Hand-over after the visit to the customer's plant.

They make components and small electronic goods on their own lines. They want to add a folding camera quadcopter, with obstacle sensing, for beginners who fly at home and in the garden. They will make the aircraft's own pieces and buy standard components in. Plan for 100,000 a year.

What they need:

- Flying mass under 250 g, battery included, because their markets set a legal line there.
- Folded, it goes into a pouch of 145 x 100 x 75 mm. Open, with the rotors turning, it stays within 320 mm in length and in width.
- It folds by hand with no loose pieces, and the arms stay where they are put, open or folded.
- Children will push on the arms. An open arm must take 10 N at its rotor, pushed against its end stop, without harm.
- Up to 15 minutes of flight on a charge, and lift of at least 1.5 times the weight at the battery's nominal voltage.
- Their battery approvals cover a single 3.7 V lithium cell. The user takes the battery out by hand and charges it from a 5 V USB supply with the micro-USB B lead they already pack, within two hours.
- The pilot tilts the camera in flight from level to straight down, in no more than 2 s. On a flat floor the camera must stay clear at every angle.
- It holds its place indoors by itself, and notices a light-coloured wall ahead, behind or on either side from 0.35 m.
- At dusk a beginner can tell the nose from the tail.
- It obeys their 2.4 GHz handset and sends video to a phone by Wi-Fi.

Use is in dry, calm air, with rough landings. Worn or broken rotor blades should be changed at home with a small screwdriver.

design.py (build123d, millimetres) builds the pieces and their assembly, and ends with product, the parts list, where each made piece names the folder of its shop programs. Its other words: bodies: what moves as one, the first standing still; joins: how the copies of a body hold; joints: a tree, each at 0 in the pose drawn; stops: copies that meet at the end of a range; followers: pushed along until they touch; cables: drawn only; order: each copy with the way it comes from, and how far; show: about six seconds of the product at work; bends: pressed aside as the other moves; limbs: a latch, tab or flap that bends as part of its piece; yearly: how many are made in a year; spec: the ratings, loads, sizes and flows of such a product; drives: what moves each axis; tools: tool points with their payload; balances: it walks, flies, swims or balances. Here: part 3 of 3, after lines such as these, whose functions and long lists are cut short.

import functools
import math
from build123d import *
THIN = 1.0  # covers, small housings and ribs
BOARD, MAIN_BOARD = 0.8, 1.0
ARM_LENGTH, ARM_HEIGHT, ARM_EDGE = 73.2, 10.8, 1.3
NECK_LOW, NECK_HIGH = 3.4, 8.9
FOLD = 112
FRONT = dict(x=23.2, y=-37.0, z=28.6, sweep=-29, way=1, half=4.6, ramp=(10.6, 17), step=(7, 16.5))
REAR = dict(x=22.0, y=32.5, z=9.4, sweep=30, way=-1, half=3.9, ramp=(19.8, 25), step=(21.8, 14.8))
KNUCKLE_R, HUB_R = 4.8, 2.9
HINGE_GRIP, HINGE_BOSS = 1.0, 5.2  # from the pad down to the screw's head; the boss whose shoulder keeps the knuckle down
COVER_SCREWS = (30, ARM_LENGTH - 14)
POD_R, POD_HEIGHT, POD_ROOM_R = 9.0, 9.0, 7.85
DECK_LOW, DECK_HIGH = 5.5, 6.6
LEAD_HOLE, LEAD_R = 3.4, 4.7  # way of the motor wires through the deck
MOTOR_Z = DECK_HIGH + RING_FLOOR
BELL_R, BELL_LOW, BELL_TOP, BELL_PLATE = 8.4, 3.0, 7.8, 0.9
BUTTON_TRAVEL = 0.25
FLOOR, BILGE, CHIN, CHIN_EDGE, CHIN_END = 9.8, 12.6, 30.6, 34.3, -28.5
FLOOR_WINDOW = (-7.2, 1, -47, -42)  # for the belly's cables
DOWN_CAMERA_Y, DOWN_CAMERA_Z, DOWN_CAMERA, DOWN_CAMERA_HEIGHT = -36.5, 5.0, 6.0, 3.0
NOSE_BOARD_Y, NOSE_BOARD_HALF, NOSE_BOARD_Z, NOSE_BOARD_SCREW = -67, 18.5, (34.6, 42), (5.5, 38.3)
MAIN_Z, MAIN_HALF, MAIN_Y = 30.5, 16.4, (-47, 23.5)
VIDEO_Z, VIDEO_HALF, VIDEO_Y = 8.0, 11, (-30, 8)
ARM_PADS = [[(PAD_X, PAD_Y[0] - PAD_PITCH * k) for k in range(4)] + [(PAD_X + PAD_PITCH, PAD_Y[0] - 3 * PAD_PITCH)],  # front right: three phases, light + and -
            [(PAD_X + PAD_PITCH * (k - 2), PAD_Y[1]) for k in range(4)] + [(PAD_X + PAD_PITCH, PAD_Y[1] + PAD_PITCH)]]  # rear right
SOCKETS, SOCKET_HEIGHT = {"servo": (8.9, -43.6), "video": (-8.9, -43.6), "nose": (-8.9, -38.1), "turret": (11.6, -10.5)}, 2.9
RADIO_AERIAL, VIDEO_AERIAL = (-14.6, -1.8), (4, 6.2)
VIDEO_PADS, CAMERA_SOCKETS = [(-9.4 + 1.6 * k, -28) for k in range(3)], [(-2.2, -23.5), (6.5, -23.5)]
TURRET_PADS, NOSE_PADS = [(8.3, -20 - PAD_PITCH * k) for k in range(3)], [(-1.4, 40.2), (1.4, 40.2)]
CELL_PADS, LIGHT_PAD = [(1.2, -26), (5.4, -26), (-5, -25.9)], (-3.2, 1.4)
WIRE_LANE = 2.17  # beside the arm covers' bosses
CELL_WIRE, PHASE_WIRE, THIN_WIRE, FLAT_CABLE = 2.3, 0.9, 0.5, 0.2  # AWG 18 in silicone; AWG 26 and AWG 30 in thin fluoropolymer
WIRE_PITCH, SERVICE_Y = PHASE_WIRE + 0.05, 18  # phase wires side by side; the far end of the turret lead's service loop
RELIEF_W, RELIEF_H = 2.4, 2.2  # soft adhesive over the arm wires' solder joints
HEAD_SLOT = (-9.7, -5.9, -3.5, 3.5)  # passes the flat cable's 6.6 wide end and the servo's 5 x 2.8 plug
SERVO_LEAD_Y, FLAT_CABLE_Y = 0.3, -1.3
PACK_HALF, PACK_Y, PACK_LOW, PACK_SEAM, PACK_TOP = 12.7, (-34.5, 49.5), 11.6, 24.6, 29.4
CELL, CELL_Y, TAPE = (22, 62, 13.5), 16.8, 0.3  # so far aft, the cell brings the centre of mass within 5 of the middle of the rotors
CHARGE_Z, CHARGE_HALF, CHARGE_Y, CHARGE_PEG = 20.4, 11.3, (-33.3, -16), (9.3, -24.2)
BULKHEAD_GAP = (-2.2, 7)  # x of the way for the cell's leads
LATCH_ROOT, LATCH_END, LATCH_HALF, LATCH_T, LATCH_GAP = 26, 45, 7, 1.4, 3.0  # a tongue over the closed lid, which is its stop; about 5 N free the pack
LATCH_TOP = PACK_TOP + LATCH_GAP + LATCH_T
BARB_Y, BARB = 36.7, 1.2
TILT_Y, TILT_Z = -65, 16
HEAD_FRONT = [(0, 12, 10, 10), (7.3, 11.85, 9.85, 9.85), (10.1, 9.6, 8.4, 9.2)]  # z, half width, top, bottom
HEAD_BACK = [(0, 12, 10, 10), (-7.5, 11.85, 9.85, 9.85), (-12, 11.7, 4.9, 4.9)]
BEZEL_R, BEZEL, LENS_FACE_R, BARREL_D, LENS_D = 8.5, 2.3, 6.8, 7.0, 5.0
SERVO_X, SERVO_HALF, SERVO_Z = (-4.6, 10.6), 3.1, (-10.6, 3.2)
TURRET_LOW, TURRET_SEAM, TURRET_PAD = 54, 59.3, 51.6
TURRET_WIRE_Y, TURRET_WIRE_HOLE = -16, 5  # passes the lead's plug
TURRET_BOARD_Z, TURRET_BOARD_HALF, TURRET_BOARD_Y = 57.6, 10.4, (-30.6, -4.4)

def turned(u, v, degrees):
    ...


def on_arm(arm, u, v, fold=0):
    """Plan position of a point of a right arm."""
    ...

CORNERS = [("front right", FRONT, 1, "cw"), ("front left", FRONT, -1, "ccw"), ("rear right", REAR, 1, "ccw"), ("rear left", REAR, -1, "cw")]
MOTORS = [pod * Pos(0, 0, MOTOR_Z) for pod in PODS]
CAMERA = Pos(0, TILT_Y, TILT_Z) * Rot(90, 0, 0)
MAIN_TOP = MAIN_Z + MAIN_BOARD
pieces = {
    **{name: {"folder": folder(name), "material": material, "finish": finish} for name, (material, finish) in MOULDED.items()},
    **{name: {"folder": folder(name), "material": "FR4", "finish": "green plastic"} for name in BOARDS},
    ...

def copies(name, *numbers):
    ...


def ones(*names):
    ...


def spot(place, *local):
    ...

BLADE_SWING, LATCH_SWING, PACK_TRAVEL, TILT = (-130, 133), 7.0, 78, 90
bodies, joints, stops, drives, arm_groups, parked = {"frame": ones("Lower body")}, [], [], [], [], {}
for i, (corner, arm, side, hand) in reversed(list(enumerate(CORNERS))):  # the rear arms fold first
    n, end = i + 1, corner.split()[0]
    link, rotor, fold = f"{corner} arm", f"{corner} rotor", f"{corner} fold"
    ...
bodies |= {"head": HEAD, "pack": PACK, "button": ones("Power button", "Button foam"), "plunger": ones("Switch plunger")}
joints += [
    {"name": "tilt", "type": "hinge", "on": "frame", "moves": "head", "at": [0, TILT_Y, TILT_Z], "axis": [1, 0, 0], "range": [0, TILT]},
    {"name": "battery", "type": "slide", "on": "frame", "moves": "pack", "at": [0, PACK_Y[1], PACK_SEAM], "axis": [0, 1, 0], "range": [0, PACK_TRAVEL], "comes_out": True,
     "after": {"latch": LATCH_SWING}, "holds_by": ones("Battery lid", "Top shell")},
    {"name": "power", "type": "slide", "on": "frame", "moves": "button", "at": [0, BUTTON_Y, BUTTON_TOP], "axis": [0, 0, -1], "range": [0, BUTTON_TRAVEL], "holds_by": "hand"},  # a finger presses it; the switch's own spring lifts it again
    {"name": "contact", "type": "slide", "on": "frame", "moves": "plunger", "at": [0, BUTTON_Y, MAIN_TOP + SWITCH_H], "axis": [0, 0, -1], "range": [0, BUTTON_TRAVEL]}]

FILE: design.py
stops += [{"joint": "battery", "at": 0, "between": ones("Battery tray", "Lower body")}, {"joint": "power", "at": 0, "between": ones("Button foam", "Top shell")}, {"joint": "contact", "at": BUTTON_TRAVEL, "between": ones("Switch plunger", "Switch body")}]
drives.append({"joint": "tilt", "by": ones("Servo output", "Servo case"), "rated": 0.008, "peak": 0.015, "speed": 60})

UP, DOWN, FORE, AFT = [0, 0, 1], [0, 0, -1], [0, -1, 0], [0, 1, 0]


def put(what, way, travel):
    return {"put": [what] if isinstance(what, str) else what, "from": way, "travel": travel}


# Wires are laid and soldered, and plugs pushed in, as each board and arm goes in: both flat cables and the video board's lead while the body is open above and below,
# and the turret's long lead with the shell held beside it. The steps list only the pieces
order = [
    *arm_groups,
    {"group": "head back", "steps": [{"put": ones("Camera back")}, put(ones("Servo case", "Servo output"), FORE, 15)]},
    {"group": "head", "steps": [{"put": ones("Camera front")}, put("Lens bezel-1", FORE, 6), put("Lens face-1", FORE, 6), put("Front camera-1", AFT, 20),
                                put("@head back", AFT, 20), put(copies("Head screw", 1, 2), AFT, 22), {"put": ones("Camera strain relief"), "in_place": "poured"}]},
    {"group": "main board", "steps": [{"put": ones("Main board")}, put(ones("Switch body", "Switch plunger"), UP, 6), put("Battery plug-1", DOWN, 6), put("Barometer foam-1", UP, 6)]},
    {"group": "visor", "steps": [{"put": ones("Visor")}, put(ones("Headlight right", "Headlight left"), AFT, 12), put("Nose board-1", AFT, 8), put(copies("Nose board screw", 1, 2), AFT, 10)]},
    {"group": "turret lid", "steps": [{"put": ones("Turret lid")}, put("Receiver dome-1", DOWN, 12)]},
    {"group": "button", "steps": [{"put": ones("Power button")}, put("Button foam-1", UP, 8)]},
    {"group": "top", "steps": [{"put": ones("Top shell")}, put("@button", DOWN, 36), put("Turret base-1", UP, 8), put("Turret board-1", UP, 8), put("Turret window-1", UP, 10),
                               put("@turret lid", UP, 12), put(copies("Turret screw", 1, 2), DOWN, 46)]},
    {"group": "pack", "steps": [{"put": ones("Battery tray")}, put("Cell tape-1", UP, 18), put("Cell-1", UP, 18), put("Charge board-1", UP, 10), put("Battery socket-1", UP, 10), put("Battery lid-1", UP, 12)]},
    {"put": ones("Lower body")}, put("Camera bracket-1", FORE, 40), put(copies("Bracket screw", 1, 2), AFT, 100), put(copies("Bracket screw", 3, 4), FORE, 30),
    put("@head", FORE, 30), put(ones("Cheek cap right", "Cheek cap left"), FORE, 20), put(copies("Cheek screw", 1, 2), FORE, 22),
    put("Video board-1", DOWN, 12), put(copies("Video board screw", 1, 2), DOWN, 14), put("Down camera-1", DOWN, 8),
    put("@main board", UP, 25), put(copies("Main board screw", 1, 2, 3, 4), UP, 15),  # over the video board's and the servo's leads, whose plugs don't pass its edge
    *(put(f"@{corner[0]} arm", UP, 45) for corner in CORNERS), put(copies("Detent spring", 1, 2, 3, 4), UP, 30),
    {"put": copies("Front strain relief", 1, 2) + copies("Rear strain relief", 1, 2), "in_place": "poured"},  # once the arms' wires are soldered
    put("@visor", UP, 12), put("@top", UP, 40), put(copies("Hinge screw", 1, 2, 3, 4), DOWN, 45), put(copies("Nose screw", 1, 2), DOWN, 40),
    put("Belly cover-1", DOWN, 12), put(copies("Belly screw", 1, 2, 3, 4), DOWN, 14),
    put(copies("Blade CW", 1, 2, 3, 4) + copies("Blade CCW", 1, 2, 3, 4), UP, 10), put(copies("Blade screw", *range(1, 9)), UP, 10), put("@pack", AFT, PACK_TRAVEL + 4)]


def wire(d, colour, corners, side=1):
    """A wire laid through corners (body, point), which it rounds; side -1 mirrors it."""
    through = []
    for k, ((body, a), (next_body, b)) in enumerate(zip(corners, corners[1:])):
        a, b = (Vector(side * x, y, z) for x, y, z in (a, b))
        way, length = (b - a).normalized(), (b - a).length
        before, after = (0 if k == 0 else 1), (0 if k == len(corners) - 2 else 1)
        ease = min(6 * d, length / max(before + after, 1))
        points = [(body, a + way * (ease * before)), (next_body, b - way * (ease * after))]
        through += [[on, [round(v, 2) for v in p], [round(v, 3) for v in way]] for on, p in points[:1 + ((points[1][1] - points[0][1]).length > 0.5)]]
    return {"d": d, "finish": f"{colour} plastic", "through": through}


def arm_wire(i, k):
    """Wire k of corner i: three phases, then the light's two. It passes the hinge on the side toward which the arm folds, and so slackens."""
    corner, arm, side, _ = CORNERS[i]
    way, phase = arm["way"], k < 3
    d = PHASE_WIRE if phase else THIN_WIRE
    local = lambda u, v, z: (f"{corner} arm", (*on_arm(arm, u, way * v), arm["z"] + z))
    lane, level = (-WIRE_LANE, 4.8 - WIRE_PITCH * k) if phase else (WIRE_LANE, 4.3 - 0.65 * (k - 3))
    if phase:
        u = ARM_LENGTH - LEAD_R - 0.15 + WIRE_PITCH * (k - 1)
        run = [local(u, 0, MOTOR_Z + BELL_LOW - 0.5), local(u, 0, DECK_LOW + 0.3), local(u, 0, level - 0.4), local(COVER_SCREWS[1] + 3, lane, level)]
    else:
        v = LIGHT_PAD[1] * side * way * (1 if k == 3 else -1)  # all four pods take the same board: red goes to its plus pad, on the arm's own +y side
        run = [local(ARM_LENGTH + LIGHT_PAD[0], v, THIN + BOARD + 0.25), local(ARM_LENGTH + LIGHT_PAD[0] - 2, v, THIN + BOARD + 0.4), local(ARM_LENGTH - POD_ROOM_R, v, level), local(COVER_SCREWS[1] + 3, lane, level)]
    slot, over = (-1.6, -0.65, 0.3, 1.1, 1.65)[k], NECK_HIGH + (3.25, 2.3, 1.35, 0.6, 0.6)[k]  # side by side in the window, one over the other round the boss
    u, r = HUB_R + 0.65, HINGE_BOSS / 2 + (0.75, 0.75, 0.75, 0.55, 1.1)[k]
    run += [local(COVER_SCREWS[0] + 3, lane, level + 2.2), local(arm["ramp"][1] + 1, lane, level + 2.2), local(arm["ramp"][0] - 1, slot, NECK_LOW + 2), local(u, slot, NECK_LOW + 2), local(u, slot, NECK_HIGH - 1), local(u, slot, over - 1.1 * d)]
    run += [("frame", local(*turned(r, 0, angle), over)[1]) for angle in (15, 60, 105)[k > 1:]]
    x, y = ARM_PADS[arm is REAR][k]
    if arm is FRONT:
        run += [("frame", (x, y, arm["z"] + over))]
    else:  # up behind the guard wall
        riser, high = (PACK_HALF + 2.7, arm["y"] - 5.6 + WIRE_PITCH * k), MAIN_TOP + 6 + 0.5 * k
        run += [("frame", (*riser, arm["z"] + over)), ("frame", (*riser, high)), ("frame", (x, y, high))]
    return wire(d, ("black", "white", "yellow", "red", "blue")[k], run + [("frame", (x, y, MAIN_TOP + up)) for up in (RELIEF_H, 0)], side)


def fixed(*points):
    return [("frame", p) for p in points]


def in_head(*points):
    return [("head", spot(CAMERA, *p)) for p in points]


# Electrics
# VBAT 3.7 V from the cell (16 A peak): its 20 A protection board, two AWG 18 leads, charge board, blade socket and plug, then the main board's planes.
#   The cell's third lead takes its thermistor to the charger, which draws 1.8 A at 5 V from the micro-USB socket once the pack is pulled out.
#   Each motor has a controller and six MOSFETs (0.05 ohm, high and low side together) and three colour-coded AWG 26 wires (0.04 ohm out and back);
#   commutation is sensorless, so there are no encoders or brakes. The four bridges lose 0.8 W in hover (2 A a motor), which warms the board by 15 K, and 2.4 W at full throttle (3.5 A).
#   With the cell's 0.03 ohm a rotor reaches 12,000 rpm from 3.85 V, and 11,700 at 3.7 V: the four then lift 1.8 times the weight.
# VSW 3.7 V, 1.5 A, behind a resettable fuse and the power button's transistor latch: servo, turret and video board, each by its own lead.
# VLED 3.7 V, 0.2 A, from VSW through a second resettable fuse: the headlights, and the arm lights by their thin wires through the hinges.
# +3V0, 0.3 A, from a linear regulator on VSW: processor, radio, inertial sensor and barometer, all on the main board.
# +3V3, 0.5 A, from the video board's buck-boost converter, down to a cell of 2.5 V: its processor and flash; +2V8 from that for both cameras, which it takes on flat cables.
# Stop: on the power button or the radio's stop command the processor drops a line on which all four motor controllers shut their bridges and sleep; a resistor keeps it low while the processor is off. Only pulling the pack isolates the bridges.
# The plug-in leads end at their sockets' mouths, without their 1 mm pitch plug housings
PLUG_TOP, GAP_Y, BELLY_RUN = MAIN_TOP + SOCKET_HEIGHT, MAIN_Y[0] - 0.9, VIDEO_Z - BOARD - 0.25
SLOT_X, LOOP_Y = sum(HEAD_SLOT[:2]) / 2, PACK_Y[0] - 2.5  # the head's cables loop back to here, and are still slack when the camera looks straight down
cables = [arm_wire(i, k) for i in range(4) for k in range(5)]
for k, colour in enumerate(("red", "black", "white")):
    o = k - 1
    (x, y), lane, z = SOCKETS["servo"], SLOT_X + 0.6 * o, TILT_Z + SERVO_LEAD_Y
    cables.append(wire(THIN_WIRE, colour, in_head((SERVO_X[0], SERVO_LEAD_Y, -3.3 - 0.6 * o), (lane, SERVO_LEAD_Y, -3.3 - 0.6 * o), (lane, SERVO_LEAD_Y, HEAD_BACK[-1][0] - 2)) + fixed(
        (lane, LOOP_Y - 0.6 * o, z), (-2 - 0.6 * o, LOOP_Y - 0.6 * o, z + 1), (-2 - 0.6 * o, GAP_Y + 1.2, z + 2.5 - 0.6 * o), (x + o, GAP_Y + 1.2, z + 2.5 - 0.6 * o), (x + o, GAP_Y + 1.2, MAIN_Z - 4), (x + o, GAP_Y, MAIN_Z - 0.5), (x + o, GAP_Y, PLUG_TOP + 2.5), (x + o, y, PLUG_TOP + 2.5), (x + o, y, PLUG_TOP))))
    (x, y), (pad_x, pad_y) = SOCKETS["video"], VIDEO_PADS[k]
    lane = -DOWN_CAMERA / 2 - 2.7 + 0.6 * o
    beside = (lane + 3, FLOOR_WINDOW[2] + 2.6 + 0.3 * o)  # the video board's lead passes the floor window beside the flat cable's loop
    cables.append(wire(THIN_WIRE, colour, fixed((x + o, y, PLUG_TOP), (x + o, y, PLUG_TOP + 2.5), (x + o, GAP_Y, PLUG_TOP + 2.5), (x + o, GAP_Y, MAIN_Z - 0.5), (x + o, GAP_Y + 1.4, MAIN_Z - 4),
                                          (*beside, FLOOR + 4), (*beside, BELLY_RUN + 0.5), (lane, beside[1] + 3, BELLY_RUN + 0.5), (lane, DOWN_CAMERA_Y + 1, BELLY_RUN + 0.5),
                                          (pad_x, VIDEO_Y[0] - 1, BELLY_RUN - 0.1), (pad_x, pad_y, BELLY_RUN))))
    (x, y), (pad_x, pad_y) = SOCKETS["turret"], TURRET_PADS[k]
    z = PLUG_TOP + 8 + 0.6 * o  # a service loop under the roof lets the shell be lifted 70 with the plug in
    cables.append(wire(THIN_WIRE, colour, fixed((x + o, y, PLUG_TOP), (x + o, y, z), (x + o, SERVICE_Y, z), (o, SERVICE_Y, z), (o, TURRET_WIRE_Y, z), (o, TURRET_WIRE_Y, TURRET_LOW + 2),
                                          (pad_x - 0.8, TURRET_WIRE_Y - 1.5 - 0.6 * o, TURRET_LOW + 2), (pad_x, pad_y, TURRET_BOARD_Z - 1.4), (pad_x, pad_y, TURRET_BOARD_Z + BOARD))))
    (x, y), z = CELL_PADS[k], PACK_LOW + THIN + CELL_WIRE / 2 + 0.3
    cables.append(wire((CELL_WIRE, CELL_WIRE, THIN_WIRE)[k], colour, [("pack", p) for p in ((max(x, BULKHEAD_GAP[0] + 0.8), CELL_Y - CELL[1] / 2, z), (x, y, z), (x, y, CHARGE_Z))]))
for k, colour in enumerate(("red", "blue")):
    (x, y), (pad_x, z) = SOCKETS["nose"], NOSE_PADS[k]
    cables.append(wire(THIN_WIRE, colour, fixed((x + k - 0.5, y, PLUG_TOP), (x + k - 0.5, y, z), (x + k - 0.5, MAIN_Y[0] - 3, z), (pad_x, NOSE_BOARD_Y + 6, z), (pad_x, NOSE_BOARD_Y, z))))
(x, y), lane = CAMERA_SOCKETS[0], FLOOR_WINDOW[0] + 1.6
cables += [  # the two quarter-wave aerials end free; the cameras' flat cables, 3 wide where they flex, are given by their thickness
    wire(FLAT_CABLE, "brown", in_head((-4, FLAT_CABLE_Y, SERVO_Z[1] + 1.3), (SLOT_X, FLAT_CABLE_Y, SERVO_Z[1] + 1.3), (SLOT_X, FLAT_CABLE_Y, HEAD_BACK[-1][0] - 2)) + fixed(
        (SLOT_X, LOOP_Y + 1.5, TILT_Z + FLAT_CABLE_Y), (SLOT_X + 1, LOOP_Y + 1.5, FLOOR + 2.2), (lane, FLOOR_WINDOW[2] + 1, FLOOR + 2.2), (lane, FLOOR_WINDOW[2] + 1, FLOOR),
        (lane, FLOOR_WINDOW[2] + 3, BELLY_RUN - 0.6), (lane, DOWN_CAMERA_Y + 4.5, BELLY_RUN - 0.6), (x, y - 5, BELLY_RUN - 0.3), (x, y - 2, BELLY_RUN - 0.3))),
    wire(FLAT_CABLE, "brown", fixed((0, DOWN_CAMERA_Y + DOWN_CAMERA / 2, BELLY_RUN), (CAMERA_SOCKETS[1][0], CAMERA_SOCKETS[1][1] - 5, BELLY_RUN - 0.3), (CAMERA_SOCKETS[1][0], CAMERA_SOCKETS[1][1] - 2, BELLY_RUN - 0.3))),
    wire(THIN_WIRE, "grey", fixed((*RADIO_AERIAL, MAIN_TOP), (*RADIO_AERIAL, MAIN_TOP + 9), (RADIO_AERIAL[0], RADIO_AERIAL[1] + 23, MAIN_TOP + 9))),
    wire(THIN_WIRE, "grey", fixed((*VIDEO_AERIAL, BELLY_RUN), (VIDEO_AERIAL[0], VIDEO_AERIAL[1] + 20, BELLY_RUN), (VIDEO_AERIAL[0] - 10, VIDEO_AERIAL[1] + 20, BELLY_RUN)))]

ROTORS = [f"{corner[0]} rotor" for corner in CORNERS]
PARKED = {blade: angle for rotor in parked.values() for blade, angle in rotor.items()}
folded = lambda end, angle: {f"{end} {side} fold": angle for side in ("right", "left")}

product = {
    "name": "Folding camera quadcopter", "yearly": 100000, "pieces": pieces, "bodies": bodies, "joints": joints, "stops": stops, "drives": drives, "balances": True,
    "joins": [[*ones(a, b), how] for a, b, how in (
        ("Headlight right", "Visor", "glue"), ("Headlight left", "Visor", "glue"), ("Lens bezel", "Camera front", "glue"), ("Lens face", "Lens bezel", "glue"),
        ("Front camera", "Lens bezel", "glue"), ("Down camera", "Lower body", "glue"), ("Receiver dome", "Turret lid", "glue"), ("Barometer foam", "Main board", "glue"),
        ("Switch body", "Main board", "solder"), ("Battery plug", "Main board", "solder"), ("Battery socket", "Charge board", "solder"),
        ("Cell tape", "Battery tray", "glue"), ("Cell", "Cell tape", "glue"), ("Battery lid", "Battery tray", "weld"),  # an ultrasonic weld, whose energy directors are drawn unmelted
        ("Button foam", "Power button", "glue"), ("Servo case", "Camera back", "glue"), ("Camera strain relief", "Camera back", "glue"))]
    + [[f"{end} strain relief-{n}", "Main board-1", "glue"] for end in ("Front", "Rear") for n in (1, 2)],
    "followers": [{"joint": "contact", "between": ones("Switch plunger", "Power button"), "toward": -1}],
    "limbs": [{"name": "latch", "of": "Battery lid-1", "box": [[-LATCH_HALF - 0.3, LATCH_ROOT, LATCH_TOP - LATCH_T - 0.7], [LATCH_HALF + 0.3, LATCH_END + 0.1, LATCH_TOP + BARB + 0.1]],
               "at": [0, LATCH_ROOT, LATCH_TOP - LATCH_T / 2], "axis": [-1, 0, 0], "range": [0, LATCH_SWING]}],
    "bends": [[f"Detent spring-{i + 1}", bodies[f"{corner[0]} arm"][0]] for i, corner in enumerate(CORNERS)],
    "tools": [{"on": "Front camera-1", "at": spot(CAMERA, 0, 0, HEAD_FRONT[-1][0] + BEZEL), "payload_kg": 0}],
    "cables": cables, "order": order,
    "show": [{"move": PARKED, "seconds": 0.4}, {"move": folded("rear", FOLD), "seconds": 0.5}, {"move": folded("front", FOLD), "seconds": 0.5},
             {"move": folded("front", 0), "seconds": 0.5}, {"move": folded("rear", 0), "seconds": 0.5}, {"move": dict.fromkeys(PARKED, 0), "seconds": 0.4},
             {"move": {"power": BUTTON_TRAVEL}, "seconds": 0.2}, {"move": {"power": 0}, "light": True, "seconds": 0.2},
             {"move": dict.fromkeys(ROTORS, 1440) | {"tilt": TILT}, "seconds": 1.5, "steady": True}, {"move": dict.fromkeys(ROTORS, 2880) | {"tilt": 0}, "seconds": 1.5, "steady": True}],
    "spec": {"grams": 150, "volts": 3.7, "watts": 30, "run_hours": 0.25,
             "size": [None, None, 70],
             "loads": [{"joint": f"{corner[0]} fold", "newton_metres": 0.7} for corner in CORNERS]  # a hand that pushes a pod with 10 N against the stop
             + [{"on": f"Motor base-{i + 1}", "newtons": 0.75, "way": UP, "at": spot(motor, 0, 0, 0)} for i, motor in enumerate(MOTORS)]},  # full thrust
}
